**Background**

Tomato and pepper growers heat their glasshouses with pairs of pipes that also serve as rails between the crop rows. Their workers tie, prune and pick high plants from an electric scissor lift cart that runs on these pipes. Large nurseries buy such carts several at a time, through a dealer who also services them. They want a middle-priced cart that the dealer can repair on site.

**Goals**

- Carry one worker with tools and crop, 220 kg in all, on a deck of 1910 x 500 mm, to 3 m above the path, in 30 s at most.
- When down, the deck is at most 700 mm above the path.
- Travel at 3.5 km/h or more on the pipes with the deck down, and climb a 5 % ramp on the concrete path.
- One worker can move the empty cart sideways to the next row, 1.6 m away.
- Last an 8-hour shift with 60 lifts and 3 km of travel on 24 V batteries, and recharge overnight from 230 V. Motors are rated at 1600 W together at most.
- Without power, the deck can be lowered from the ground and the cart pushed away.

**Constraints**

- Pipes of 48 to 51 mm at 550 mm centres, tops at least 60 mm above the ground, ends sloping down to the path.
- At most 2200 mm long, 860 mm wide and 600 kg; it passes a 2.0 m door ready for use.
- EN 280, including a guardrail 1.1 m high with a toe board, 500 N on the top rail, and a side pull of 200 N on the raised, loaded deck at 2 degrees out of level.
- Damp air up to 35 °C, splashes and crop sprays.
- 200 carts a year, from a sheet-metal and welding shop. It can't pay for moulds or dies, and no machine there takes a whole welded frame.

---

**Pipes, path and the next row**

The cart stands on two surfaces. On the pipes it needs flanged steel rollers at 550 mm; on the path it needs soft wheels. A second set of driven wheels that swings down would need its own drive. I put both on the same axle instead: a 120 mm roller over the pipe and, just outside it, a 200 mm polyurethane wheel. On the pipes the larger wheel hangs 40 mm below the pipe's top, so 20 mm of air remains over the ground. The flange meets its pipe after 3 to 4 mm of drift, the floor wheel only after 9.5.

At the limits of the brief the cart weighs 600 + 220 = 820 kg. At the point of tipping, two wheels carry it all, 4.0 kN each. From floor wheel to bearing is 152 mm, so the 30 mm axle sees 610 N m, or 230 MPa. It is turned from 42CrMo4. Its 25 mm wheel seats have a sharp shoulder and a keyway, whose fatigue strength is still to be worked out.

Fixed axles can't steer, and a steered axle would need much shunting to gain 1.6 m sideways. A single jack in the middle would balance the cart on a narrow foot, just where the batteries lie. So four swivel castors come down on two beams, each carried by two cranks as a parallelogram, which keeps the castors upright. They drop 61 mm: 28 to reach the floor, and 33 to lift the cart. At touchdown 5.9 kN acts 88 mm from the rocker shafts, which is 520 N m. One 32 mm cylinder on an 80 mm lever needs 6.5 kN for that and gives 12.8 at 160 bar. Lowered over the pipes, the castors would strike them, so a sensor at each end looks for the pipe first.

For travel, an 800 W motor at 2000 rpm drives a 10:1 worm reducer and a chain of 15 to 17 teeth. That gives 176 rpm, or 4.0 km/h on the rollers. On the 5 % ramp, with 2 % for rolling, the pull is 560 N, which is 56 N m at the floor wheels. The drive gives 36 N m continuously and 80 at its peak, so a ramp is for short climbs only. The 6 N m motor brake holds about 68 N m at the axle.

**3 m from a low deck**

The deck limits the arms to 1650 mm between end pins. One scissor stage can't rise the 2368 mm needed, even upright. Three stages would add 113 mm to the folded stack and put the deck at 745 mm. Two stages fold to 632 mm and reach 3000 mm at 52 degrees.

The hard moment is lift-off, when the arms lie almost flat. With the ram's upper eye on the arm's own axis, it would need 57 kN, or 290 bar. I raise that eye by 65 mm. The ram then starts at 11 degrees, and the deck rises 8.3 mm for each millimetre of stroke. With 220 kg and about 149 kg for the lifted steel's share, that takes 3.6 kN x 8.3 = 30 kN. A 50 mm bore needs 153 bar for it without friction; the relief valve's 180 leaves 27 for that. An electric screw of that force would also need a separate way to come down without power; a ram needs only a valve. Fully out, the 35 mm rod bears 9 kN over 1722 mm, against a buckling load of 50 kN.

The raised eye has a price. It twists its cross beam with 30 kN x 91 mm = 2.7 kN m. Half goes to each end, so the beam is 80 x 40 x 5 tube, at 52 MPa in shear. The arms are 80 x 40 x 3 in S355. With the load at the gate end, each upper inner arm bends with 2.2 kN m beside that beam, which is 165 MPa. A worker who stands off-centre loads one arm more, so strain there is the first thing to measure. At 60 lifts a shift, the welds there also need a fatigue calculation before release.

Pivots are 25 mm pins in flanged bronze bushes. A welded flag keeps each main scissor pin from turning, so the bushes wear and not the bosses. Acetal rollers run captive in 70 x 40 x 5 channels, which also form the deck's sides. With the deck up, its gate end overhangs the rollers by 835 mm. The whole 220 kg at the edge puts 61 MPa into the two channels.

**Frames that a welding shop can hold true**

Two Z-shaped beams of 5 mm S235 run the length of the chassis. Their lower flanges take the bearings from below, their upper flanges the scissor's rails. A tube frame would need a welded seat for each of these. Batteries 210 mm high set the chassis's height, and lie low, which helps against tipping.

At 200 a year nearly every steel piece is laser-cut and bent sheet, sawn tube or turned bar. Welding moves holes, so pivot bores are reamed and many threads cut in jigs afterwards. Shim rings take up what scatter is left between the frames. Weldments are powder-coated with bores masked; pins and axles are zinc-plated.

The guardrail is 30 x 30 x 2 tube, and its four side posts slip over solid spigots. A top rail 938 mm above the deck would spare the posts, but it misses EN 280 by 162 mm and is low enough to lean over into the crop. So it stands at 1103 mm. If one post takes all 500 N, it bends with 500 x 981 mm = 490 N m above its spigot, or 270 MPa in S355. The gate swings inward and latches by itself.

The toe boards are 2 mm sheet. Those at the sides and the gate are welded to the deck and leave room for the posts; the front one is welded to the console's posts. The board under the gate is fixed, and the worker steps over it. Its top is 784 mm above the path, too high to climb safely without a step, and the cart doesn't have one yet.

**Power, leads and service**

I buy the gearmotor, power pack, cylinders, bearings, castors, batteries, charger, switches, hinges and latch. The pump has its own 800 W motor, so the two together make 1600 W.

One seven-core cable runs to the console. It comes up between the inner arms, loops at the foot, the rear knee and the deck pin, and climbs inside a front post. The lift hose comes up beside it and arches to the cylinder, bending to 100 mm or more against its least radius of 75.

Assembly starts with the welded chassis, then axles, gearmotor, castor gear, power pack and electrics. The scissor is pinned together round its cylinder and set on top. The deck has notches in its channels: it drops over the upper rollers, slides back and is pinned. Guardrail, gate, console and covers follow.

For service, two hatches open with the deck up, while a spring bolt through the left rail chocks a roller. Fuses sit behind a side cover and can be reached with the deck down. Pull knobs at the gate end of the left side lower the deck and free the brake.

**Against the brief**

- Deck, payload, height: 1910 x 500 mm and 3000 mm are met. The ram's force is enough before friction; that of pivots and seals must be added to the sum, and the 220 kg still needs a load test.
- Lift time: about 21 s from the mean pump flow; to be tested at full load.
- Deck when down: met, 632 mm.
- Speed: met, 4.0 km/h. Ramp: the peak of 80 N m covers the 56 needed, but how long the motor can give 56 without overheating must come from its maker.
- Next row: 600 kg at 3 % rolling needs about 180 N of push; to be tested.
- Shift: 60 lifts at 70 A take 25 Ah, 3 km at full speed and no more than 45 A take 34, and controls about 8. That is 67 of 100 Ah, to be tested. At 15 A those 67 Ah take 4.5 hours, plus the slow last part of a lead-acid charge; a full charge overnight is to be tested.
- Motor rating: met, 1600 W. Lowering and pushing without power: provided, to be tested.
- Pipes: met on the level, with 20 mm under the floor wheels. Sloping ends: not shown. The pipe sensors hang 12 mm above the pipe and 88 mm beyond the axles, so a slope steeper than about 1 in 8 strikes them. The growers' slopes must be asked for, and the sensors moved if they are steeper.
- Size: met, 1977 x 781 mm over knobs, console and bolt heads, and 1.89 m high. Mass: about 565 kg, to be weighed.
- 500 N on the rail: the side posts hold by calculation. The 3 mm welds under their spigots would see 500 x 1091 mm, or about 310 MPa, so they must be made deeper and then tested. The M6 bolts of the front posts are to be tested. It spreads the gate posts by about 8 mm, which leaves 7 of the latch's 15 mm bite. The latch sits low for that, 618 mm above the deck; 76 mm higher, the spread would be 10 mm.
- Side pull: about 320 N at 2 degrees by estimate, against 200; to be tested.
- Guardrail height: met, 1103 mm above the deck. The middle rails leave 540 mm below the top rails, where EN 280 allows 550, and a toe board 152 mm high runs round all four sides, gate included.
- The rest of EN 280: missed. Only the relief valve guards against overload, and the control program with its interlocks is still to be written. No cart may be released without a load sensor that stops the deck before its load passes 264 kg, 120 % of the rated 220; as the ram's pressure falls on the way up, where to measure has to be worked out. A step at the gate is missing too: the deck is 632 mm above the path, and EN 280 asks for steps from 400 mm on. One 332 to 400 mm up, since steps may be at most 300 mm apart, must be added before release; the length limit leaves 223 mm for it. The model has neither a load sensor nor a step.
- Damp and sprays: sealed controls, enclosed boards and coated steel; to be tested, at 35 °C too.
- Price: not costed; parts and labour must be priced before release.

design.py (build123d, millimetres) builds the pieces and their assembly, and ends with product, the parts list, where each made piece names the folder of its shop programs. Its other words: bodies: what moves as one, the first standing still; joins: how the copies of a body hold; joints: a tree, each at 0 in the pose drawn; stops: copies that meet at the end of a range; loops: pins that close a linkage; couples: gears, screws, belts and cables; followers: pushed along until they touch; rolls: how it runs on the floor; cables: drawn only; order: each copy with the way it comes from, and how far; show: about six seconds of the product at work; along: threaded on before the wire is fixed; carries: the load of its use; yearly: how many are made in a year; spec: the ratings, loads, sizes and flows of such a product; drives: what moves each axis; tools: tool points with their payload; unit: two parts of one bought reducer or screw. Part 1 of 5:

FILE: design.py
"""Greenhouse pipe-rail scissor lift trolley, 24 V, deck 1910 x 500, lift to 3 m, 220 kg.

x runs across the trolley, y along the rails from the gate (rear) to the console (front), z up.
"""

from math import acos, asin, atan2, cos, degrees, dist, hypot, pi, radians, sin, sqrt, tan

from build123d import *


SIDES = (-1, 1)
RIGHT, LEFT, FORE, AFT, UP, DOWN = (1, 0, 0), (-1, 0, 0), (0, 1, 0), (0, -1, 0), (0, 0, 1), (0, 0, -1)
CLEAR = {3: 3.4, 4: 4.5, 5: 5.5, 6: 6.6, 8: 9, 10: 11, 12: 13.5}  # ISO 273 medium
PITCH = {3: 0.5, 4: 0.7, 5: 0.8, 6: 1, 8: 1.25, 10: 1.5, 12: 1.75}
FIT = 0.05  # comes off every running shaft
END_PLAY, WELD_PLAY = 0.5, 0.2
LEAD = 1  # lead-in chamfer
SHIM = 2  # a pack of DIN 988 rings, made up from 0 to 4 at assembly to suit the welded frames

# Chassis
HALF_L, HALF_W, CORNER_R = 968, 385, 45
SKIRT_Z, TOP_Z, TOP_T, COVER_T = 86, 334, 4, 3
FRAME_Z = TOP_Z - TOP_T
FRAME_X = HALF_W - COVER_T
SEAM_Y = 860
END_BOLTS = [(905, 120), (905, 285), (878, 136), (878, 272)]
SIDE_BOLTS = [(823, 120), (823, 260)]
MID_BOLT = (-339, 260)
TOP_BOLT_X, TOP_BOLT_Y, FOOT_BOLT_X, FOOT_BOLT_Y = 205, 949, 198, 902
HATCH_T, HATCH_LAP = 2, 18
# Two openings, with a bridge between them. With the deck up the front hatch lifts straight off; the rear one is first drawn back 140, from under the rollers' tube
REAR_OPENING = (125, -790, -42)  # half width, rear and front edge: gearmotor and electrics
BATTERY_OPENING, PACK_OPENING = (175, -2, 384), (125, 384, 720)  # these two make the front opening
REAR_HATCH_SCREWS = [(s * 134, y) for s in SIDES for y in (-765, -220)]
FRONT_HATCH_SCREWS = [(s * x, y) for s in SIDES for x, y in ((184, 190), (134, 695))]
HATCH_SCREWS = REAR_HATCH_SCREWS + FRONT_HATCH_SCREWS
GROMMET_D = 26
LOOP_Y = 850  # console cable and lift hose come up between the inner arms, where nothing comes down on them
GROMMETS = [(-62, LOOP_Y), (68, LOOP_Y), (192, -40), (-305, -66)]  # console cable, lift hose, limit switch lead, chock sensor lead
FOLD_SENSOR = (-110, 790)
SENSOR_D, RANGER_D, PULL_D, SENSOR_GAP, THREAD_PLAY = 12, 18, 12, 2.5, 0.5
PULL_X, PULL_Y, FINGER_HOLE = -350, (-720, -590), 70  # lowering knob and brake release knob, sunk behind the left cover at the gate's end
STRAP = (112, 46)  # ties the lower corners of two covers, and comes off with them for a wheel change

# Frame under the covers
AXLE_Y, AXLE_Z, AXLE_D = 820, 100, 30
PILLOW_H, PILLOW_BOLTS, PILLOW_X, PILLOW_FOOT, PILLOW_SLOT = 42.9, 121, 183, 17, (21, 17)  # UCP206
PILLOW_WASHER = (30, 13, 6)  # DIN 7349, thick enough to bridge the slot
BEAM_T, BEAM_R, BEAM_WEB, BEAM_IN, BEAM_OUT, BEAM_Y = 5, 6, 213, 162, 285, 924
BEAM_Z = AXLE_Z + PILLOW_H
SHELF_Z = BEAM_Z + BEAM_T
END_T, END_R, END_LEG_Y, END_Z, END_LIP = 8, 12, 802, (92, 304), (300, 962)
END_WINDOW = (270, 112, 280)
END_ARCH = (355, 206)  # the legs end above the wheels, which slide off under them
FOOT_BLOCK = (80, 78, 25)  # in the corner of beam and end frame, under a foot of the scissor
WAY_Z, WAY_Y = 235, (-PULL_Y[1], -PULL_Y[0], 885, -885)  # through the webs: transfer hoses on the right; pull cables and the rail sensors' leads on the left
PULL_BRACKET = (50, 35, 4)  # height, reach beyond the knobs, thickness
RAIL_X, RAIL_SENSOR_Y, RAIL_SENSOR_Z, SENSOR_TAB = -275, 908, 52, (32, 30, 4)  # a sensor at each end, beyond the castors, 12 over the left pipe
OUTRIGGER_W, OUTRIGGER_Y = 40, (-304, -360)
TRAY_T, TRAY_R, TRAY_Y, TRAY_TOP = 4, 4, 395, 175
FLOOR_Z = SKIRT_Z + TRAY_T
SHELF_X, MOTOR_PLATE_T, PUMP_PLATE_T = 200, 8, 4

# Lower panel
RECESS_W, RECESS_Z = 236, (112, 276)
PANEL_T, PANEL_R, PANEL_Y, PANEL_X, PANEL_Z = 1.5, 1.5, -936, (121, 152), (102, 308)
PANEL_SCREWS = [(s * 140, z) for s in SIDES for z in (116, 294)]
BUTTON_HOLE = 22.3  # IEC 60947-5-1
DISCONNECT_AT, KEY_AT, LAMP_AT, INLET_AT = (-72, 226), (-82, 157), (-46, 164), (58, 142)
BUTTON_X, BUTTON_Z = (20, 85), (238, 183)
INLET_HOLE, INLET_SCREWS = (32, 26), 46

# Running gear: pipes of 48 to 51 at 550 centres
WHEEL_D, WHEEL_W, WHEEL_X = 200, 50, 310
ROLLER_D, ROLLER_FLANGE_D, ROLLER_FLANGE_W, ROLLER_W, ROLLER_WEB, ROLLER_BORE = 120, 142, 24, 78, 40, 90  # a flange meets its pipe after 3 to 4, a floor wheel would after 9.5
JOURNAL_LEAD, BORE_LEAD = 0.3, 0.5  # they leave 140 mm2 of shoulder for the end bolt's 25 kN
SEAT_D, SEAT_X = 25, WHEEL_X - ROLLER_WEB
AXLE_END = WHEEL_X + WHEEL_W - 1
KEY_W, KEY_H, KEYWAY, HUB_KEYWAY, WHEEL_KEY, CHAIN_KEY = 8, 7, 4, 3.3, 63, 28  # DIN 6885
WHEEL_KEY_X = 320
CAP_D, CAP_T, END_TAP = 40, 5, 24

# Travel drive
CHAIN_PITCH, CHAIN_LINKS, CHAIN_X, PINION_TEETH, WHEEL_TEETH = 12.7, 40, -60, 15, 17  # ISO 606 08B-1
TOOTH_W, TOOTH_TIP, SPROCKET_W = 7.2, 4, 28
CHAIN_KEY_X = CHAIN_X - TOOTH_W / 2 + SPROCKET_W / 2
WORM_RATIO, WORM_RISE, GEARBOX_FOOT, GEARBOX_BOLTS, GEARBOX_X = 10, 50, 60, (70, 80), 20
GEARBOX_Z = SHELF_Z + MOTOR_PLATE_T + GEARBOX_FOOT
CHAIN_SPAN = CHAIN_PITCH * (CHAIN_LINKS - (PINION_TEETH + WHEEL_TEETH) / 2) / 2
GEARBOX_Y = -AXLE_Y + sqrt(CHAIN_SPAN**2 - (GEARBOX_Z - AXLE_Z) ** 2)
MOTOR_D, MOTOR_Y, MOTOR_L, BRAKE_L = 110, 80, 175, 35
MOTOR_PLATE_Z, NOTCH_Y, NOTCH_W = SHELF_Z + MOTOR_PLATE_T, -696, 44
GUARD_T, GUARD_W, GUARD_SCREWS, GUARD_REAR, GUARD_SPLIT, GUARD_GAP = 1.5, 36, (-638, -616), -AXLE_Y - 54, 140, 1
AXLE_SLOT, HUB_SLOT, PINION_SLOT = 36, 58, 56
GUARD_PATH = [(GUARD_REAR, GUARD_SPLIT), (GUARD_REAR, 53), (-AXLE_Y + 40, 53), (-672, SHELF_Z - GUARD_T), (-606, SHELF_Z - GUARD_T)]
CHAIN_HOOD_PATH = [(-650, MOTOR_PLATE_Z + GUARD_T), (-674, MOTOR_PLATE_Z + GUARD_T), (-674, 260), (-748, 260), (GUARD_REAR, GUARD_SPLIT + 2 * GUARD_GAP + GUARD_T)]
CHAIN_HOOD_SCREWS = [(s * 9, -659) for s in SIDES]

# Transfer gear
ROCKER_Y, ROCKER_Z, ROCKER_D, ROCKER_SQUARE, SQUARE_PLAY = 395, 220, 30, 22, 0.1
ROCKER_BOSS_D, ROCKER_BOSS_L, ROCKER_BUSH_D, ROCKER_BUSH_L = 45, 40, 34, 30
CRANK_X, CRANK_T, CRANK_PIN, CRANK_TURN = 245, 20, (-110, -64), 48
ROCKER_BOSS_X = CRANK_X - END_PLAY - SHIM - (ROCKER_BUSH_D - ROCKER_D) / 2
LEVER_R = 80
LEVER_PIN = (LEVER_R * sin(radians(CRANK_TURN / 2)), LEVER_R * cos(radians(CRANK_TURN / 2)))
TRANSFER_STROKE, TRANSFER_SHUT, TRANSFER_PIN_D, TRANSFER_PORTS = 2 * LEVER_PIN[0], 255, 16, (38, 168)
TRANSFER_X, TRANSFER_Z = CRANK_X + CRANK_T / 2, ROCKER_Z + LEVER_PIN[1]
ANCHOR_Y, ANCHOR_T, ANCHOR_L = ROCKER_Y + LEVER_PIN[0] + TRANSFER_SHUT, 8, 160
CASTOR_X, CASTOR_Y, CASTOR_D, CASTOR_W, CASTOR_TRAIL, CASTOR_DROP = 300, (-640, 480), 80, 32, 32, 68
CASTOR_BEAM, CASTOR_BEAM_END, CASTOR_SLEEVE = (60, 40, 3, 5), 32, (20, 13)
CASTOR_PEG, PEG_HOLE = (6, 18), 6.5  # diameter and radius: it clocks a self-centring head, so that the raised wheel stands 12 outside the pipe
CASTOR_BEAM_Z = ROCKER_Z + CRANK_PIN[1]
CASTOR_Z = CASTOR_BEAM_Z - CASTOR_BEAM[1] / 2
LINK_PIN_D, LINK_BOSS_D, LINK_BOSS_L = 20, 28, 68
LINK_Y = [s * ROCKER_Y + CRANK_PIN[0] for s in SIDES]
LINK_BOSS_X = CRANK_X + CRANK_T + END_PLAY
CRANK_SENSOR = (ROCKER_Y + 91, ROCKER_Z - 32)  # at the crank's upper edge: off within 7 degrees, and the castors reach the floor at 16

# Supply and electrics
BATTERY, BATTERY_PLAY, BATTERY_R, BATTERY_BAR = (305, 168, 210), 2, 5, (270, 20)  # the case holds its sizes within 2
BATTERY_PAD = (60, 14, 3)  # takes up the play
POLE_BOOT, BOOT_SNOUT, BOOT_MOUTH, BOOT_GRIP = (28, 18), (26, 22), (17, 9), 0.6  # diameter and height; reach and width; room for two cables; under the pole's size
TIE_X, TIE_Y, TIE_L, CLAMP_W, CLAMP_T, CLAMP_LIP = 100, 190, 230, 60, 4, 22
BATTERY_PITCH = BATTERY[1] + 2 * BATTERY_PLAY + BATTERY_BAR[1]
BATTERY_Y = [TIE_Y + s * BATTERY_PITCH / 2 for s in SIDES]
EARTH_AT, EARTH_STUD_AT, BEEPER_AT = (150, -720), (104, 122), (10, -305)
BOX_AT, BOX, BOX_WALL, BOX_BOSS = (-80, -250), (130, 170, 100), 3, 8
CONTROLLER_AT, CHARGER_AT, CONTACTOR_AT, TILT_AT = (-95, -80), (92, -245), (45, -70), (10, -217)
EARS = {BOX_AT: 93, CONTROLLER_AT: 60, CHARGER_AT: 98, CONTACTOR_AT: 36, TILT_AT: 26, BEEPER_AT: 28}
TRAY_SCREWS = [(x, y + s * ear) for (x, y), ear in EARS.items() for s in SIDES]
FUSE_Y, FUSE_Z, FUSE_EAR, FUSE_WAY = -150, 255, 50, 95  # on the outside of the right web, reached by the side cover with the deck down
PCB_T, CONTROL_PCB, CONSOLE_PCB, PCB_INSET = 1.6, (100, 130), (110, 46), 5
PACK_Y, PACK_BOLTS, PACK_AXIS = 640, 82, 80
PACK_Z = SHELF_Z + PUMP_PLATE_T
RELEASE_Z, RELEASE_TIP, HAND_PUMP_Z, LEVER_WINDOW = 40, -121, 112, (30, 70)  # on the pack's left side; a bar works the hand pump through the left web
CABLE_STOP, CABLE_STOP_X = (30, 54, 6), -136  # holds the lowering pull's sheath in line with the release pin: width, height, thickness; its face toward the pin
ADJUSTER_THREAD, ADJUSTER_HEAD, ADJUSTER_OUT = 20, 7, 9
PACK_SIDE, PACK_ELBOW, PACK_FERRULE = 55, (84, 75), 50  # the lift port is on the right side; its elbow points forward, along the tank
FLOW_VALVE, FLOW_VALVE_Z, FLOW_VALVE_SCREWS, FLOW_PORTS = (40, 60, 44), 116, 24, 36  # on the transfer ports of the right side

# Scissor
ARM = (40, 80, 3, 5)  # width, height, wall, corner
INNER_BEAM = (*ARM[:2], 5, 8)  # the inner frames' cross beams have a thicker wall, since the raised rod lugs twist theirs
ARM_PITCH, ARM_OFFSET, ARM_OVER, ARM_NICK = 825, 16, 30, 16
TOP_ARM_CUT = (30, 24)  # clears the deck's front plate
INNER_X, OUTER_X = 110, 170
PIN_D, BUSH_D, BUSH_L, BUSH_FLANGE, BOSS_D, BOSS_L = 25, 28, 25, 1.5, 36, 58
INNER_END, LONG_END, CROSS_BORE = 136, 206, 27
ROLLER_BOSS_L, ROLLER_BOSS_SCREW, ROLLER_BEAM = 124, 85, 700  # only the bare shaft crosses under the deck's stringers, 7 clear of them
OUTER_BOSS_X = INNER_END + BUSH_FLANGE + SHIM + END_PLAY
OUTER_END = OUTER_BOSS_X + BOSS_L
FLAG_T, FLAG_PITCH, FLAG_SPIGOT, FLAG_NUT_D = 5, 30, 18, 12
CHANNEL_H, CHANNEL_W, CHANNEL_T, TRACK_X = 70, 40, 5, 250
RUNNER_D, RUNNER_W = 59, 34
RUNNER_X = TRACK_X - CHANNEL_W
DECK_L, DECK_TOP, DECK_RAISED, TREAD_T = 1910, 632, 3000, 3
DECK_Z = DECK_TOP - TREAD_T
FOOT_Y, FOOT_Z = 900, TOP_Z + CHANNEL_T + RUNNER_D / 2
HEAD_Z = DECK_Z - CHANNEL_T - RUNNER_D / 2
STAGE = (HEAD_Z - FOOT_Z) / 2
HALF_ARM, ARM_SKEW = hypot(ARM_PITCH, ARM_OFFSET), atan2(ARM_OFFSET, ARM_PITCH)
FOLDED, RAISED = asin(STAGE / 2 / HALF_ARM), asin((2 * STAGE + DECK_RAISED - DECK_TOP) / 4 / HALF_ARM)
CENTRE_Y = FOOT_Y - HALF_ARM * cos(FOLDED)
SLIDE_Y = 2 * CENTRE_Y - FOOT_Y
BASE_EYE, BASE_BEAM = (-650, 0), -730  # along and across the lower outer arms
ROD_EYE, ROD_BEAM = (-330, 65), -445  # along and across the upper inner arms
LUG_X, LUG_T, LUG_R, EYE_W = 31, 12, 28, 61
LIFT_BORE, LIFT_BARREL_D, LIFT_ROD_D, LIFT_FULL = 50, 60, 35, 725
PAD, PAD_T = 30, 10
# The hose runs between the cylinder and the right inner arm, so it passes the centre pivot where there is no pin
HOSE_X, LOOP_CLIP_U, HOSE_CLIP_U, CLIP_TAB = 54, -470, -200, (30, 40, 4)  # its plane; the clips' places along the lower inner arms; the tab's width, reach and thickness
REST_U, REST_H = 780, 23  # blocks near both ends of the lower inner arms, whose pads carry the folded upper stage: its knee at the front, its rollers' end at the rear
RAIL_Y, RAIL_BOLT_X, RAIL_BOLT_Y = (-890, 62), 232, (-872, 0)
RAIL_SCREW_Z, SWITCH_Y, STOP_Y, STOP_BAR = (356, 381), -26, 36, 25
# For work under the raised deck a captive spring bolt, worked from outside, shoots through the left rail behind the roller.
# Its back is a ramp, so a roller on its way up pushes it aside, and a sensor tells the controller that it is drawn back
CHOCK_Y, CHOCK_D, CHOCK_THROW, CHOCK_SCREWS = -180, 25, 24, (54, 32)
CHOCK_FLAT, CHOCK_RAMP = 10, (24, 21)  # the flat, from the axis, bears the roller and keeps the bolt from turning; the ramp's length and width
BRACKET_T, BRACKET_FOOT_T, BRACKET_X, BRACKET_Y, BRACKET_TOP = 8, 10, 235, (852, 967), 419
BRACKET_LUG_TOP = 410  # 14 under the folded outer arm, which sinks by about 1 on its rests at the rated load


def eyes(angle):
    """The lift cylinder's two pins, as (y, z) from the lower centre pin, with the arms at that angle."""
    c, s = cos(angle - ARM_SKEW), sin(angle - ARM_SKEW)
    base = (BASE_EYE[0] * c - BASE_EYE[1] * s, BASE_EYE[0] * s + BASE_EYE[1] * c)
    return base, (ROD_EYE[1] * s - ROD_EYE[0] * c, 2 * HALF_ARM * sin(angle) + ROD_EYE[0] * s + ROD_EYE[1] * c)


LIFT_SHUT = dist(*eyes(FOLDED))
LIFT_STROKE = dist(*eyes(RAISED)) - LIFT_SHUT

# Platform
DECK_END_T, TREAD_INSET = 6, 3
DECK_Y = DECK_L / 2 - DECK_END_T
ENTRY_Y, ENTRY_W, ENTRY_R, ENTRY_X = -826, 66, 7, 5.5  # where the rollers enter the side channels
STRINGER, REAR_STRINGERS, FRONT_STRINGERS = (40, 15, 2, 3), (-60, 0, 60), (-67, 67)  # the rated load in the rear bay bends them by 2.2
DECK_LUG = (60, 10)
TREAD_SCREW_X, TREAD_SCREW_Y = 228, (-885, -50, 420, 830)
STUD, STUD_PITCH, STUD_GRID = (30, 4, 1.2), 48, (9, 39)
PEDAL_Y, PEDAL_HOLE = 672, 60  # flush foot switch
TUBE, TUBE_T, TUBE_R = 30, 2, 4
POST_X, POST_Y, POST_TOP = TRACK_X - TUBE / 2, -DECK_L / 2 + TUBE / 2, 1749
MID_RAIL_Z, TOP_RAIL_Z, CROSS_Y = 1150, 1720, 910  # EN 280: 1100 above the deck, and no gap over 550
GUARD_TOP = TOP_RAIL_Z + TUBE / 2
STAND_X, STAND_Y, STAND_Z = 117, DECK_L / 2 + TUBE / 2, 562
STAND_BOLT_X, STAND_BOLT_Z = STAND_X - 3, (582, 616)  # off the middle, so that a cable passes
POST_SLEEVE = (10, 7)  # keeps a bolt from crushing a post
SPIGOT, SPIGOT_R, SPIGOT_CHAMFER, SPIGOT_L, SPIGOT_SCREW = 25, 3, 5, 110, 70
GUSSET_T, GUSSET_H = 3, 90
TOE_T, TOE_Z = 2, (617, 784)  # toe boards: they lap the deck's sides by 12, clear of the deck shaft's flag, and are welded along both edges of the lap
GATE_X, GATE_Z, GATE_R = 190, (MID_RAIL_Z - TUBE / 2, 1727), 60
STRIP_H, STRIP_T, LATCH_Z = 70, 3, 1250
LATCH_WINDOW, LATCH_X, LATCH_SCREW_X, LATCH_SCREWS, LATCH_D, LATCH_THROW = (50, 40), -112, -156, 26, 16, 18
# 500 N on a top rail spreads the posts by 8 at the latch, and leaves 7 of the bite. The ramp is longer than the bite, so it is the ramp that meets the post
LATCH_NOSE, LATCH_BITE, LATCH_RAMP = 20, 15, (16, 15)
GATE_STOP = (62, 40, 5)  # bears on the latch post when the gate is pushed outward
HINGE_Z, HINGE_H, HINGE_BOLTS, HINGE_SCREWS, HINGE_T, HINGE_LEAF_T = (1216, 1588), 74, 34, 18, 4, 5
HINGE_AT = ((GATE_X + POST_X) / 2, POST_Y + 22)

# Console
CONSOLE_W, CONSOLE_T, CONSOLE_R, CONSOLE_Y = 356, 1.5, 1.5, 884
CONSOLE_LEAN, CONSOLE_SLOPE, CONSOLE_WALL, CONSOLE_FACE = 18, 31, 85, 113
CONSOLE_SCREW_X, HOOD_SCREW_X, HOOD_LIP, HOOD_SCREW_DROP = (-70, 70), (-140, 140), 28, 18
LEAN = Vector(0, -sin(radians(CONSOLE_LEAN)), cos(radians(CONSOLE_LEAN)))
SLOPE = Vector(0, cos(radians(CONSOLE_SLOPE)), sin(radians(CONSOLE_SLOPE)))
CONSOLE_HEEL = Vector(0, CONSOLE_Y, GUARD_TOP)
CONSOLE_BROW = CONSOLE_HEEL + LEAN * CONSOLE_WALL
CONSOLE_PEAK = CONSOLE_BROW + SLOPE * CONSOLE_FACE
CONSOLE_TOE = CONSOLE_PEAK - LEAN * ((CONSOLE_PEAK.Z - GUARD_TOP) / LEAN.Z)
DESK = Plane(CONSOLE_BROW, x_dir=RIGHT, z_dir=Vector(RIGHT).cross(SLOPE))
BACK = Plane(CONSOLE_PEAK, x_dir=LEFT, z_dir=Vector(LEFT).cross(LEAN))
GAUGE_AT, GAUGE_HOLE, GAUGE_SCREWS = (-122, 50), (56, 28), 72
HORN_AT, STOP_AT, DIRECTION_AT, LIFT_AT, SPEED_AT = (-56, 42), (0, 58), (62, 74), (62, 32), (125, 62)
SOCKETS = [(915, GUARD_TOP + 75), (940, GUARD_TOP + 32)]
CONSOLE_PCB_Y, STANDOFF_H = 953, 8
CONSOLE_SEAL, SEAL_SQUEEZE = (4.5, 6), 1.2  # closes the gaps between base and sides
CONSOLE_BAR, BAR_SCREWS = (38, 5), [(s * 80, 984) for s in SIDES]


def sides_of(size, inset):
    """The four corners of a rectangle, drawn in by inset."""
    return [(a * (size[0] / 2 - inset), b * (size[1] / 2 - inset)) for a in SIDES for b in SIDES]


# Features that many pieces share


def seat(origin, way=UP, x_dir=None):
    return Location(Plane(origin, x_dir=x_dir, z_dir=way))


def slab(x0, x1, y0, y1, z0, z1, mode=Mode.ADD):
    with Locations((min(x0, x1), min(y0, y1), min(z0, z1))):
        Box(abs(x1 - x0), abs(y1 - y0), abs(z1 - z0), align=Align.MIN, mode=mode)


def rod(d, start, way, length, mode=Mode.ADD):
    with Locations(seat(start, way)):
        Cylinder(d / 2, length, align=(Align.CENTER, Align.CENTER, Align.MIN), mode=mode)


def holes(d, points, way, depth):
    with Locations(*[seat(p, way) for p in points]):
        Cylinder(d / 2, depth, align=(Align.CENTER, Align.CENTER, Align.MIN), mode=Mode.SUBTRACT)


def outline(points, plane=Plane.XY):
    """A sketch through corners (u, v) or (u, v, radius)."""
    with BuildSketch(plane) as shape:
        with BuildLine():
            Polyline(*[p[:2] for p in points], close=True)
        make_face()
        for p in points:
            if len(p) > 2:
                fillet(shape.vertices().sort_by_distance((*p[:2], 0))[0], p[2])
    return shape.sketch


def turned(profile, mode=Mode.ADD):
    """Revolves (radius, z) points about z."""
    revolve(outline(profile, Plane.XZ), Axis.Z, mode=mode)


def ring(outside, bore, z0, z1, lead=0.0):
    """A sleeve about z, with its four edges broken by lead."""
    r, b = outside / 2, bore / 2
    turned([(b, z0 + lead), (b + lead, z0), (r - lead, z0), (r, z0 + lead), (r, z1 - lead), (r - lead, z1), (b + lead, z1), (b, z1 - lead)] if lead else [(b, z0), (r, z0), (r, z1), (b, z1)])


def folded(path, t, r, plane):
    """The section of a bent sheet. path is one of its faces; the metal lies to the left of it."""
    ways = [(Vector(*b) - Vector(*a)).normalized() for a, b in zip(path, path[1:])]
    lefts = [Vector(-w.Y, w.X) for w in ways]
    near, far = [path[0]], [tuple(Vector(*path[0]) + lefts[0] * t)[:2]]
    for p, a, b in zip(path[1:], lefts, lefts[1:]):
        inward = a.cross(b).Z > 0
        near.append((*p, r + t if inward else r))
        far.append((*tuple(Vector(*p) + (a + b) * (t / (1 + a.dot(b))))[:2], r if inward else r + t))
    return outline([*near, path[-1], tuple(Vector(*path[-1]) + lefts[-1] * t)[:2], *far[::-1]], plane)


def box_section(w, h, wall, r, plane=Plane.XY):
    with BuildSketch(plane) as section:
        RectangleRounded(w, h, r)
        RectangleRounded(w - 2 * wall, h - 2 * wall, r - wall, mode=Mode.SUBTRACT)
    return section.sketch


def rounded(w, h, r, at=(0, 0), plane=Plane.XY):
    with BuildSketch(plane) as shape:
        with Locations(at):
            RectangleRounded(w, h, r)
    return shape.sketch


def link(a, ra, b, rb, plane=Plane.XY):
    """Two circles and the web between their tangents."""
    way, spread = atan2(b[1] - a[1], b[0] - a[0]), acos((ra - rb) / dist(a, b))
    on = lambda c, r, turn: (c[0] + r * cos(way + turn), c[1] + r * sin(way + turn))
    with BuildSketch(plane) as shape:
        with BuildLine():
            ThreePointArc(on(a, ra, spread), on(a, ra, pi), on(a, ra, -spread))
            Line(on(a, ra, -spread), on(b, rb, -spread))
            ThreePointArc(on(b, rb, -spread), on(b, rb, 0), on(b, rb, spread))
            Line(on(b, rb, spread), on(a, ra, spread))
        make_face()
    return shape.sketch


def hexagon(flats, plane=Plane.XY):
    with BuildSketch(plane) as shape:
        RegularPolygon(flats / 2, 6, major_radius=False)
    return shape.sketch


def key_shape(length, plane):
    with BuildSketch(plane) as shape:
        SlotOverall(length, KEY_W, rotation=90)
    return shape.sketch


def keyed_bore(d, z0, z1):
    """A bore about z with a DIN 6885 keyway toward +x."""
    rod(d, (0, 0, z0), UP, z1 - z0, Mode.SUBTRACT)
    slab(0, d / 2 + HUB_KEYWAY, -KEY_W / 2, KEY_W / 2, z0, z1, Mode.SUBTRACT)


# Frame


def make_main_beam():
    with BuildPart() as beam:
        path = [(BEAM_OUT, FRAME_Z), (BEAM_WEB, FRAME_Z), (BEAM_WEB, SHELF_Z), (BEAM_IN, SHELF_Z)]
        extrude(folded(path, BEAM_T, BEAM_R, Plane.XZ), BEAM_Y, both=True)
        holes(CLEAR[12], [(PILLOW_X, s * AXLE_Y + k * PILLOW_BOLTS / 2, BEAM_Z) for s in SIDES for k in SIDES], UP, BEAM_T)
        holes(CLEAR[8], [(RAIL_BOLT_X, y, FRAME_Z) for y in (*RAIL_BOLT_Y, -RAIL_BOLT_Y[0])], DOWN, BEAM_T)
        holes(ROCKER_BOSS_D + 0.3, [(BEAM_WEB, s * ROCKER_Y, ROCKER_Z) for s in SIDES], RIGHT, BEAM_T)
        holes(GROMMET_D, [(BEAM_WEB, y, WAY_Z) for y in WAY_Y] + [(BEAM_WEB, FUSE_Y + s * FUSE_WAY, FUSE_Z) for s in SIDES], RIGHT, BEAM_T)
        holes(4, [(BEAM_WEB, FUSE_Y + s * FUSE_EAR, FUSE_Z) for s in SIDES], RIGHT, BEAM_T)
        holes(SENSOR_D + THREAD_PLAY, [(BEAM_WEB, *CRANK_SENSOR)], RIGHT, BEAM_T)
        extrude(rounded(*LEVER_WINDOW, 10, (-PACK_Y, PACK_Z + HAND_PUMP_Z), Plane.YZ.offset(BEAM_WEB)), BEAM_T, mode=Mode.SUBTRACT)
    return beam.part


def make_end_frame():
    face = BEAM_Y + END_T
    with BuildPart() as frame:
        path = [(FRAME_X, END_LEG_Y), (FRAME_X, face), (-FRAME_X, face), (-FRAME_X, END_LEG_Y)]
        extrude(folded(path, END_T, END_R, Plane.XY.offset(END_Z[0])), END_Z[1] - END_Z[0], dir=UP)
        extrude(folded([(END_LIP[1], FRAME_Z), (BEAM_Y, FRAME_Z), (BEAM_Y, END_Z[1])], END_T, END_R, Plane.YZ), END_LIP[0], both=True)
        width, low, high = END_WINDOW
        extrude(rounded(width, high - low, 12, (0, (low + high) / 2), Plane.XZ), face, both=True, mode=Mode.SUBTRACT)
        for s in SIDES:
            slab(s * END_ARCH[0], s * FRAME_X, END_LEG_Y, face, END_Z[0], END_ARCH[1], Mode.SUBTRACT)
            holes(8, [(s * FRAME_X, y, z) for y, z in SIDE_BOLTS + END_BOLTS if z > END_ARCH[1]], (-s, 0, 0), END_T)
        holes(8, [(s * TOP_BOLT_X, TOP_BOLT_Y, FRAME_Z) for s in SIDES], DOWN, END_T)
    return frame.part


def make_foot_block():
    width, length, t = FOOT_BLOCK
    with BuildPart() as block:
        slab(BEAM_WEB - width, BEAM_WEB, BEAM_Y - length, BEAM_Y, -t / 2, t / 2)
        holes(12, [(FOOT_BOLT_X, FOOT_BOLT_Y, t / 2)], DOWN, t)
    return block.part


def make_knob_bracket():
    height, beyond, t = PULL_BRACKET
    web, rear, front = -BEAM_WEB - BEAM_T, PULL_Y[0] - beyond, PULL_Y[1] + beyond
    with BuildPart() as bracket:
        extrude(folded([(web, front), (PULL_X, front), (PULL_X, rear), (web, rear)], t, t, Plane.XY), height / 2, both=True)
        holes(PULL_D + THREAD_PLAY, [(PULL_X, y, 0) for y in PULL_Y], RIGHT, t)
    return bracket.part


def make_sensor_tab():
    (width, length, t), root = SENSOR_TAB, RAIL_SENSOR_Y - BEAM_Y
    with BuildPart() as tab:
        extrude(outline([(-width / 2, root), (width / 2, root), (width / 2, root + length, 8), (-width / 2, root + length, 8)]), t, dir=UP)
        holes(RANGER_D + THREAD_PLAY, [(0, 0, 0)], UP, t)
    return tab.part


def make_outrigger():
    with BuildPart() as outrigger:
        path = [(FRAME_X, OUTRIGGER_Y[1]), (FRAME_X, OUTRIGGER_Y[0]), (BEAM_WEB + BEAM_T, OUTRIGGER_Y[0])]
        extrude(folded(path, END_T, END_R, Plane.XY), OUTRIGGER_W / 2, both=True)
        holes(8, [(FRAME_X, MID_BOLT[0], 0)], LEFT, END_T)
    return outrigger.part


def make_battery_tray():
    with BuildPart() as tray:
        path = [(-BEAM_IN, TRAY_TOP), (-BEAM_IN, SKIRT_Z), (BEAM_IN, SKIRT_Z), (BEAM_IN, TRAY_TOP)]
        extrude(folded(path, TRAY_T, TRAY_R, Plane.XZ), TRAY_Y, both=True)
        holes(4, [(x, y, SKIRT_Z) for x, y in TRAY_SCREWS], UP, TRAY_T)
    return tray.part


def make_motor_plate():
    rear, front, tongue = -742, -600, -782
    left, right = (CHAIN_X + s * NOTCH_W / 2 for s in SIDES)
    with BuildPart() as plate:
        corners = [(-SHELF_X, front, 6), (-SHELF_X, rear, 6), (left, rear, 4), (left, NOTCH_Y, 2), (right, NOTCH_Y, 2), (right, tongue, 6),
                   (GEARBOX_X + 55, tongue, 6), (GEARBOX_X + 55, rear, 6), (SHELF_X, rear, 6), (SHELF_X, front, 6)]
        extrude(outline(corners), MOTOR_PLATE_T, dir=UP)
        with BuildSketch():
            with Locations(*[(GEARBOX_X + x, GEARBOX_Y + y) for x, y in sides_of(GEARBOX_BOLTS, 0)]):
                SlotOverall(22, CLEAR[8], rotation=90)  # for chain tension
        extrude(amount=MOTOR_PLATE_T, mode=Mode.SUBTRACT)
        holes(5, [(CHAIN_X, y, 0) for y in GUARD_SCREWS] + [(CHAIN_X + x, y, 0) for x, y in CHAIN_HOOD_SCREWS] + [(*EARTH_AT, 0)], UP, MOTOR_PLATE_T)
    return plate.part


def make_pump_plate():
    with BuildPart() as plate:
        extrude(rounded(2 * SHELF_X, 140, 6), PUMP_PLATE_T)
        holes(CLEAR[10], [(s * PACK_BOLTS / 2, 0, 0) for s in SIDES], UP, PUMP_PLATE_T)
    return plate.part


def make_cable_stop():
    width, height, t = CABLE_STOP
    with BuildPart() as stop:
        extrude(outline([(-width / 2, 0), (width / 2, 0), (width / 2, height, 8), (-width / 2, height, 8)]), t, dir=UP)
        holes(6, [(0, RELEASE_Z, 0)], UP, t)
    return stop.part


def make_rocker_boss():
    with BuildPart() as boss:
        ring(ROCKER_BOSS_D, ROCKER_BUSH_D, 0, ROCKER_BOSS_L, LEAD)
    return boss.part


def make_anchor_lug():
    top = FRAME_Z - BEAM_T - TRANSFER_Z
    with BuildPart() as lug:
        extrude(outline([(-18, top), (-18, -18, 14), (16, -18, 14), (ANCHOR_L - 18, top - 10, 4), (ANCHOR_L - 18, top)]), ANCHOR_T, dir=UP)
        holes(TRANSFER_PIN_D + 0.3, [(0, 0, 0)], UP, ANCHOR_T)
    return lug.part


# Covers


def hatch_outlines(lap, r):
    """The rear and the front opening, each grown by lap."""
    (width, rear, front), (wide, back, step), (narrow, _, fore) = REAR_OPENING, BATTERY_OPENING, PACK_OPENING
    halves = [[(width + lap, rear - lap), (width + lap, front + lap)], [(wide + lap, back - lap), (wide + lap, step + lap), (narrow + lap, step + lap), (narrow + lap, fore + lap)]]
    return [[(x, y, r) for x, y in half] + [(-x, y, r) for x, y in half[::-1]] for half in halves]


def make_top_plate():
    with BuildPart() as plate:
        extrude(rounded(2 * HALF_W, 2 * HALF_L, CORNER_R), TOP_T)
        for corners in hatch_outlines(0, 5):
            extrude(outline(corners), TOP_T, dir=UP, mode=Mode.SUBTRACT)
        bolts = [(s * TOP_BOLT_X, k * TOP_BOLT_Y, 0) for s in SIDES for k in SIDES]
        holes(CLEAR[8] + 1, bolts + [(s * RAIL_BOLT_X, y, 0) for s in SIDES for y in RAIL_BOLT_Y], UP, TOP_T)
        holes(CLEAR[12] + 1, [(s * FOOT_BOLT_X, FOOT_BOLT_Y, 0) for s in SIDES], UP, TOP_T)
        holes(4, [(x, y, 0) for x, y in HATCH_SCREWS], UP, TOP_T)
        holes(GROMMET_D, [(x, y, 0) for x, y in GROMMETS], UP, TOP_T)
        holes(RANGER_D + THREAD_PLAY, [(*FOLD_SENSOR, 0)], UP, TOP_T)
    return plate.part


def hatch(corners, screws):
    with BuildPart() as sheet:
        extrude(outline(corners), HATCH_T, dir=UP)
        holes(CLEAR[4] + 0.5, [(x, y, 0) for x, y in screws], UP, HATCH_T)
    return sheet.part


def make_rear_hatch():
    return hatch(hatch_outlines(HATCH_LAP, 8)[0], REAR_HATCH_SCREWS)


def make_front_hatch():
    return hatch(hatch_outlines(HATCH_LAP, 8)[1], FRONT_HATCH_SCREWS)


def make_side_cover():
    with BuildPart() as cover:
        extrude(rounded(2 * SEAM_Y - 1, FRAME_Z - SKIRT_Z, 1, (0, (FRAME_Z + SKIRT_Z) / 2)), COVER_T)
        holes(CLEAR[8] + 1, [(s * y, z, 0) for s in SIDES for y, z in SIDE_BOLTS] + [(*MID_BOLT, 0)], UP, COVER_T)
    return cover.part


def make_left_cover():
    with BuildPart() as cover:
        add(make_side_cover())
        holes(FINGER_HOLE, [(y, WAY_Z, 0) for y in PULL_Y], UP, COVER_T)
    return cover.part


STRAP_Y, STRAP_Z = (END_BOLTS[0][0] + SIDE_BOLTS[0][0]) / 2, (END_BOLTS[0][1] + END_BOLTS[2][1]) / 2


def make_cover_strap():
    with BuildPart() as strap:
        extrude(rounded(*STRAP, 6), END_T)
        holes(8, [(y - STRAP_Y, z - STRAP_Z, 0) for y, z in SIDE_BOLTS + END_BOLTS if z < END_ARCH[1]], UP, END_T)
    return strap.part


def make_front_cover():
    with BuildPart() as cover:
        path = [(HALF_W, SEAM_Y), (HALF_W, HALF_L), (-HALF_W, HALF_L), (-HALF_W, SEAM_Y)]
        extrude(folded(path, COVER_T, CORNER_R - COVER_T, Plane.XY.offset(SKIRT_Z)), FRAME_Z - SKIRT_Z, dir=UP)
        holes(CLEAR[8] + 1, [(-HALF_W, y, z) for y, z in END_BOLTS], RIGHT, 2 * HALF_W)
    return cover.part


def make_rear_cover():
    with BuildPart() as cover:
        add(make_front_cover())
        extrude(rounded(RECESS_W, RECESS_Z[1] - RECESS_Z[0], 6, (0, sum(RECESS_Z) / 2), Plane.XZ), HALF_L, both=True, mode=Mode.SUBTRACT)
        holes(CLEAR[6], [(x, HALF_L, z) for x, z in PANEL_SCREWS], AFT, COVER_T)
    return cover.part


def make_lower_panel():
    (wall, brim), (low, high) = PANEL_X, PANEL_Z
    lip, bend = -HALF_L + COVER_T, PANEL_R + PANEL_T
    with BuildPart() as panel:
        path = [(-brim, lip), (-wall, lip), (-wall, PANEL_Y), (wall, PANEL_Y), (wall, lip), (brim, lip)]
        extrude(folded(path, PANEL_T, PANEL_R, Plane.XY.offset(low)), high - low, dir=UP)
        path = [(lip + 1, high + bend), (PANEL_Y, high + bend), (PANEL_Y, low - bend), (lip + 1, low - bend)]
        extrude(folded(path, PANEL_T, PANEL_R, Plane.YZ), wall - 2 * bend, both=True)
        round_ones = [DISCONNECT_AT, KEY_AT, LAMP_AT] + [(x, z) for x in BUTTON_X for z in BUTTON_Z]
        holes(BUTTON_HOLE, [(x, PANEL_Y, z) for x, z in round_ones], FORE, PANEL_T)
        extrude(rounded(*INLET_HOLE, 3, INLET_AT, Plane.XZ), HALF_L, both=True, mode=Mode.SUBTRACT)
        holes(5.4, [(INLET_AT[0] + s * INLET_SCREWS / 2, PANEL_Y, INLET_AT[1]) for s in SIDES], FORE, PANEL_T)
        holes(5, [(EARTH_STUD_AT[0], PANEL_Y, EARTH_STUD_AT[1])], FORE, PANEL_T)
        holes(8.7, [(x, lip, z) for x, z in PANEL_SCREWS], FORE, PANEL_T)
    return panel.part


# Running gear


KEYWAYS = [(-WHEEL_KEY_X, SEAT_D, WHEEL_KEY), (CHAIN_KEY_X, AXLE_D, CHAIN_KEY), (WHEEL_KEY_X, SEAT_D, WHEEL_KEY)]


def axle_profile():
    """One half, from the middle outward."""
    r, s = (AXLE_D - 0.02) / 2, (SEAT_D - 0.04) / 2
    return [(r, SEAT_X - JOURNAL_LEAD), (r - JOURNAL_LEAD, SEAT_X), (s, SEAT_X), (s, AXLE_END - LEAD), (s - LEAD, AXLE_END)]


def make_axle():
    half = axle_profile() + [(5, AXLE_END), (5, AXLE_END - END_TAP), (0, AXLE_END - END_TAP)]
    with BuildPart() as axle:
        turned([(r, -z) for r, z in half[::-1]] + half)
        for z, d, length in KEYWAYS:
            extrude(key_shape(length, Plane((d / 2 - KEYWAY, 0, z), x_dir=FORE, z_dir=RIGHT)), KEY_H, mode=Mode.SUBTRACT)
    return axle.part


def rail_roller_profile():
    """From the flange's face over the tread to the web's face."""
    tread, flange = ROLLER_D / 2, ROLLER_FLANGE_D / 2
    return [(flange - 2, 0), (flange, 2), (flange, ROLLER_FLANGE_W - 5), (tread, ROLLER_FLANGE_W), (tread, ROLLER_W - 2), (tread - 2, ROLLER_W)]


def make_rail_roller():
    bore, recess, floor = SEAT_D / 2, ROLLER_BORE / 2, ROLLER_W - ROLLER_WEB
    with BuildPart() as roller:
        turned(rail_roller_profile() + [(bore, ROLLER_W), (bore, floor + BORE_LEAD), (bore + BORE_LEAD, floor), (recess, floor), (recess, LEAD), (recess + LEAD, 0)])
        keyed_bore(SEAT_D, 0, ROLLER_W)
    return roller.part


def make_end_cap():
    with BuildPart() as cap:
        ring(CAP_D, CLEAR[10], 0, CAP_T)
    return cap.part


def make_chain_guard():
    with BuildPart() as guard:
        extrude(folded(GUARD_PATH, GUARD_T, GUARD_T, Plane.YZ), GUARD_W / 2, both=True)
        holes(CLEAR[5], [(0, y, SHELF_Z) for y in GUARD_SCREWS], DOWN, GUARD_T)
    return guard.part


def guard_cheek(width, hubs):
    """A side of the lower guard, slotted for the axle. On the hubs' side a tongue rises to the motor sprocket."""
    (rear, top), heel, toe, (front, _), _ = GUARD_PATH
    half, back, fore, tip = width / 2, GEARBOX_Y - PINION_SLOT / 2 + GUARD_GAP, NOTCH_Y - 2, GEARBOX_Z - PINION_SLOT / 2 + 2
    tongue = [(fore, top), (fore, tip, 3), (back, tip, 3), (back, top)] * hubs
    slot = [(half - AXLE_Y, top), (half - AXLE_Y, AXLE_Z - half, half - 1), (-half - AXLE_Y, AXLE_Z - half, half - 1), (-half - AXLE_Y, top)]
    with BuildPart() as cheek:
        extrude(outline([(rear, top), (*heel, 3), (*toe, 3), (front - 7, top), *tongue, *slot]), GUARD_T, dir=UP)
    return cheek.part


def make_guard_cheek():
    return guard_cheek(AXLE_SLOT, hubs=False)


def make_guard_hub_cheek():
    return guard_cheek(HUB_SLOT, hubs=True)


def make_chain_hood():
    with BuildPart() as hood:
        extrude(folded(CHAIN_HOOD_PATH, GUARD_T, GUARD_T, Plane.YZ), GUARD_W / 2, both=True)
        holes(CLEAR[5], [(x, y, MOTOR_PLATE_Z) for x, y in CHAIN_HOOD_SCREWS], UP, GUARD_T)
    return hood.part


def hood_cheek(width, hubs):
    """A side of the hood, whose tongue closes the lower guard's slot. On the hubs' side it is slotted for the motor sprocket."""
    _, (front, _), brow, crown, tail = CHAIN_HOOD_PATH
    low, half, tip = GUARD_SPLIT + GUARD_GAP, width / 2 - GUARD_GAP, AXLE_Z + 0.3 * width
    back, fore, high = GEARBOX_Y - PINION_SLOT / 2, GEARBOX_Y + PINION_SLOT / 2, GEARBOX_Z + PINION_SLOT / 2 - 2
    tongue = [(-half - AXLE_Y, low), (-half - AXLE_Y, tip), (half - AXLE_Y, tip), (half - AXLE_Y, low)]
    step = [(back, low), (back, high, 20), (fore, high, 20), (fore, MOTOR_PLATE_Z)] if hubs else [(NOTCH_Y - 2, low), (NOTCH_Y - 2, MOTOR_PLATE_Z)]
    with BuildPart() as cheek:
        extrude(outline([(GUARD_REAR, low), *tongue, *step, (front, MOTOR_PLATE_Z), (*brow, 3), (*crown, 3), tail]), GUARD_T, dir=UP)
        holes(width, [(-AXLE_Y, AXLE_Z, 0)], UP, GUARD_T)
    return cheek.part


def make_hood_cheek():
    return hood_cheek(AXLE_SLOT, hubs=False)


def make_hood_hub_cheek():
    return hood_cheek(HUB_SLOT, hubs=True)


def make_battery_clamp():
    x = BATTERY[0] / 2 + BATTERY_PLAY
    with BuildPart() as clamp:
        extrude(folded([(-x, -CLAMP_LIP), (-x, 0), (x, 0), (x, -CLAMP_LIP)], CLAMP_T, CLAMP_T, Plane.XZ), CLAMP_W / 2, both=True)
        holes(CLEAR[8] + 1, [(s * TIE_X, 0, 0) for s in SIDES], UP, CLAMP_T)
    return clamp.part


def make_battery_bar():
    length, side = BATTERY_BAR
    with BuildPart() as bar:
        Box(length, side, side)
        holes(8, [(s * TIE_X, 0, side / 2) for s in SIDES], DOWN, side)
    return bar.part


# Transfer gear

ROCKER_END = CRANK_X + CRANK_T - END_PLAY


def make_rocker_shaft():
    r, flat = (ROCKER_D - FIT) / 2, (ROCKER_SQUARE - SQUARE_PLAY) / 2
    half = [(r, ROCKER_END - LEAD), (r - LEAD, ROCKER_END), (5, ROCKER_END), (5, ROCKER_END - END_TAP), (0, ROCKER_END - END_TAP)]
    with BuildPart() as shaft:
        turned([(r, -z) for r, z in half[::-1]] + half)
        for end in SIDES:
            for s in SIDES:
                slab(s * flat, s * r, -r, r, end * CRANK_X, end * ROCKER_END, Mode.SUBTRACT)
                slab(-r, r, s * flat, s * r, end * CRANK_X, end * ROCKER_END, Mode.SUBTRACT)
    return shaft.part


def make_crank(lever=False):
    with BuildPart() as crank:
        extrude(link((0, 0), 30, CRANK_PIN, 22), CRANK_T, dir=UP)
        if lever:
            extrude(link((0, 0), 30, LEVER_PIN, 17), CRANK_T, dir=UP)
            holes(TRANSFER_PIN_D, [(*LEVER_PIN, 0)], UP, CRANK_T)
        holes(LINK_PIN_D, [(*CRANK_PIN, 0)], UP, CRANK_T)
        slab(-ROCKER_SQUARE / 2, ROCKER_SQUARE / 2, -ROCKER_SQUARE / 2, ROCKER_SQUARE / 2, 0, CRANK_T, Mode.SUBTRACT)
    return crank.part


def make_bell_crank():
    return make_crank(lever=True)


def make_castor_beam():
    w, h = CASTOR_BEAM[:2]
    with BuildPart() as beam:
        extrude(box_section(*CASTOR_BEAM, Plane.XZ.offset(CASTOR_BEAM_END - CASTOR_Y[0])), CASTOR_Y[1] - CASTOR_Y[0] + 2 * CASTOR_BEAM_END, dir=FORE)
        holes(CASTOR_SLEEVE[0] + WELD_PLAY, [(0, y, h / 2) for y in CASTOR_Y], DOWN, h)
        holes(PEG_HOLE, [(CASTOR_PEG[1], y, h / 2) for y in CASTOR_Y], DOWN, h)
        holes(LINK_BOSS_D + WELD_PLAY, [(w / 2, y, 0) for y in LINK_Y], LEFT, w)
    return beam.part


def make_link_boss():
    with BuildPart() as boss:
        ring(LINK_BOSS_D, LINK_PIN_D, 0, LINK_BOSS_L, 0.5)
    return boss.part


CIRCLIPS = {16: (15.2, 1.1), 20: (19, 1.3), 25: (23.9, 1.3)}  # DIN 471: groove diameter and width
PIN_HEAD, PIN_TAIL = 4, 5
LINK_GRIP = LINK_BOSS_L + CRANK_T + 2 * END_PLAY
TRANSFER_GRIP = CRANK_T + 2 * ANCHOR_T + 3 * END_PLAY
EYE_GRIP = 2 * (LUG_X + LUG_T) + END_PLAY


def headed_pin(d, grip):
    r, head, (groove, width) = (d - FIT) / 2, d / 2 + 3, CIRCLIPS[d]
    with BuildPart() as pin:
        turned([(0, -PIN_HEAD), (head - 0.5, -PIN_HEAD), (head, 0.5 - PIN_HEAD), (head, 0), (r, 0), (r, grip + PIN_TAIL - LEAD), (r - LEAD, grip + PIN_TAIL), (0, grip + PIN_TAIL)])
        turned([(groove / 2, grip), (d, grip), (d, grip + width), (groove / 2, grip + width)], Mode.SUBTRACT)
    return pin.part


def make_link_pin():
    return headed_pin(LINK_PIN_D, LINK_GRIP)


def make_transfer_pin():
    return headed_pin(TRANSFER_PIN_D, TRANSFER_GRIP)


def make_eye_pin():
    return headed_pin(PIN_D, EYE_GRIP)


# Scissor

ARM_PINS = [(-ARM_PITCH, -ARM_OFFSET), (0, 0), (ARM_PITCH, ARM_OFFSET)]
ARM_END = ARM_PITCH + ARM_OVER

def arm_cuts(top):
    """Corners that are cut off so that the arm's ends swing clear of the chassis and the deck."""
    h = ARM[1] / 2
    cuts = [[(s * (ARM_END - ARM_NICK), s * h), (s * ARM_END, s * (h - ARM_NICK)), (s * ARM_END, s * h)] for s in SIDES]
    return cuts + [[(ARM_END, TOP_ARM_CUT[1] - h), (ARM_END - TOP_ARM_CUT[0], -h), (ARM_END, -h)]] * top


def make_arm(top=False):
    w = ARM[0]
    with BuildPart() as arm:
        extrude(box_section(*ARM, Plane.XZ), ARM_END, both=True)
        for corner in arm_cuts(top):
            extrude(outline(corner, Plane.YZ), w, both=True, mode=Mode.SUBTRACT)
        holes(BOSS_D + WELD_PLAY, [(w / 2, y, z) for y, z in ARM_PINS], LEFT, w)
    return arm.part


def make_top_arm():
    return make_arm(top=True)


def make_pin_boss():
    with BuildPart() as boss:
        ring(BOSS_D, PIN_D, 0, BOSS_L, LEAD)
    return boss.part


def make_bush_boss():
    with BuildPart() as boss:
        ring(BOSS_D, BUSH_D, 0, BOSS_L, 0.5)
    return boss.part


def cross_tube(half):
    with BuildPart() as tube:
        end = [(CROSS_BORE / 2, half - BUSH_L - 2), (BUSH_D / 2, half - BUSH_L - 2), (BUSH_D / 2, half), (BOSS_D / 2, half)]
        turned(end + [(r, -z) for r, z in end[::-1]])
        holes(6, [(0, 0, 0)], RIGHT, BOSS_D)
    return tube.part


def make_short_cross_tube():
    return cross_tube(INNER_END)


def make_long_cross_tube():
    return cross_tube(LONG_END)


def make_roller_boss():
    with BuildPart() as boss:
        ring(BOSS_D, CROSS_BORE, 0, ROLLER_BOSS_L)
        holes(BUSH_D, [(0, 0, ROLLER_BOSS_L)], DOWN, BUSH_L + 2)
        holes(6, [(0, 0, ROLLER_BOSS_SCREW)], RIGHT, BOSS_D)
    return boss.part


def cross_beam(tube, half):
    with BuildPart() as beam:
        extrude(box_section(tube[1], tube[0], *tube[2:], Plane.YZ), half, both=True)
    return beam.part


def make_base_beam():
    return cross_beam(ARM, OUTER_X - ARM[0] / 2)


def make_inner_beam():
    return cross_beam(INNER_BEAM, INNER_X - ARM[0] / 2)


def saddle(tube, u):
    """The notch by which a lug sits on a cross beam at u."""
    w, h, r = tube[1] / 2 + 0.2, tube[0] / 2, tube[3] - 2
    return [(u - w, -h), (u - w, h, r), (u + w, h, r), (u + w, -h)]


def make_base_lug():
    u, v = BASE_EYE
    with BuildPart() as lug:
        corners = [(BASE_BEAM - 58, 40, 6), (BASE_BEAM - 58, -20), *saddle(ARM, BASE_BEAM), (u - 20, v - LUG_R, 20), (u + LUG_R, v - LUG_R, LUG_R - 2), (u + LUG_R, 40, LUG_R)]
        extrude(outline(corners), LUG_T, dir=UP)
        holes(PIN_D, [(u, v, 0)], UP, LUG_T)
    return lug.part


def make_rod_lug():
    u, v = ROD_EYE
    with BuildPart() as lug:
        corners = [(ROD_BEAM - 58, 42, 10), (ROD_BEAM - 58, -20), *saddle(INNER_BEAM, ROD_BEAM), (ROD_BEAM + 70, -20, 10), (u + LUG_R, v - 16, 24), (u + LUG_R, v + LUG_R, 24), (u - 20, v + LUG_R, 40)]
        extrude(outline(corners), LUG_T, dir=UP)
        holes(PIN_D, [(u, v, 0)], UP, LUG_T)
    return lug.part


CENTRE_PIN_L = OUTER_END - INNER_END + BOSS_L
KNEE_GRIP = 2 * OUTER_END + END_PLAY
FOOT_END = OUTER_BOSS_X + LUG_T
RUNNER_END = RUNNER_X + RUNNER_W


def flag_pin_profile(length):
    r, spigot = (PIN_D - FIT) / 2, FLAG_SPIGOT / 2
    return [(0, FLAG_T), (spigot - LEAD, FLAG_T), (spigot, FLAG_T - LEAD), (spigot, 0), (r, 0), (r, 2 * LEAD - length), (r - LEAD, -length), (0, -length)]


def flag_pin(length):
    with BuildPart() as pin:
        turned(flag_pin_profile(length))
    return pin.part


def make_centre_pin():
    return flag_pin(CENTRE_PIN_L)


def make_knee_shaft():
    """Its flag and its circlip tie the two outer arms together."""
    groove, width = CIRCLIPS[PIN_D]
    with BuildPart() as shaft:
        turned(flag_pin_profile(KNEE_GRIP + PIN_TAIL))
        turned([(groove / 2, -KNEE_GRIP), (PIN_D, -KNEE_GRIP), (PIN_D, -KNEE_GRIP - width), (groove / 2, -KNEE_GRIP - width)], Mode.SUBTRACT)
    return shaft.part


def make_foot_shaft():
    return flag_pin(2 * FOOT_END)


def make_deck_shaft():
    return flag_pin(2 * TRACK_X)


def make_roller_shaft():
    r = (PIN_D - FIT) / 2
    half = [(r, RUNNER_END - LEAD), (r - LEAD, RUNNER_END), (0, RUNNER_END)]
    with BuildPart() as shaft:
        turned([(r, -z) for r, z in half[::-1]] + half)
    return shaft.part


def make_flag():
    with BuildPart() as flag:
        extrude(link((0, 0), 16, (FLAG_PITCH, 0), 9), FLAG_T, dir=UP)
        holes(FLAG_SPIGOT + 0.3, [(0, 0, 0)], UP, FLAG_T)
        holes(CLEAR[6], [(FLAG_PITCH, 0, 0)], UP, FLAG_T)
    return flag.part


RUNNER_BORE = PIN_D + 0.3  # runs dry on the shaft


def make_scissor_roller():
    with BuildPart() as roller:
        ring(RUNNER_D, RUNNER_BORE, 0, RUNNER_W, LEAD)
    return roller.part


def make_rest_pad():
    with BuildPart() as pad:
        extrude(rounded(PAD, PAD, 4), PAD_T)
    return pad.part


def make_rest_block():
    with BuildPart() as block:
        Box(PAD, PAD, REST_H, align=(Align.CENTER, Align.CENTER, Align.MIN))
    return block.part


def make_clip_tab():
    """Stands out from an inner arm's side, and carries the hose's last clip."""
    width, reach, t = CLIP_TAB
    with BuildPart() as tab:
        extrude(outline([(0, -width / 2), (reach, -width / 2, 5), (reach, width / 2, 5), (0, width / 2)]), t, dir=UP)
    return tab.part


def channel(side, y0, y1):
    """A sharp-cornered, laser-fused 70 x 40 x 5 channel along y, its back on x = 0, open toward the middle of the trolley."""
    slab(0, -side * CHANNEL_W, y0, y1, 0, CHANNEL_H)
    slab(-side * CHANNEL_T, -side * CHANNEL_W, y0, y1, CHANNEL_T, CHANNEL_H - CHANNEL_T, Mode.SUBTRACT)


KEY_HOLE = 15
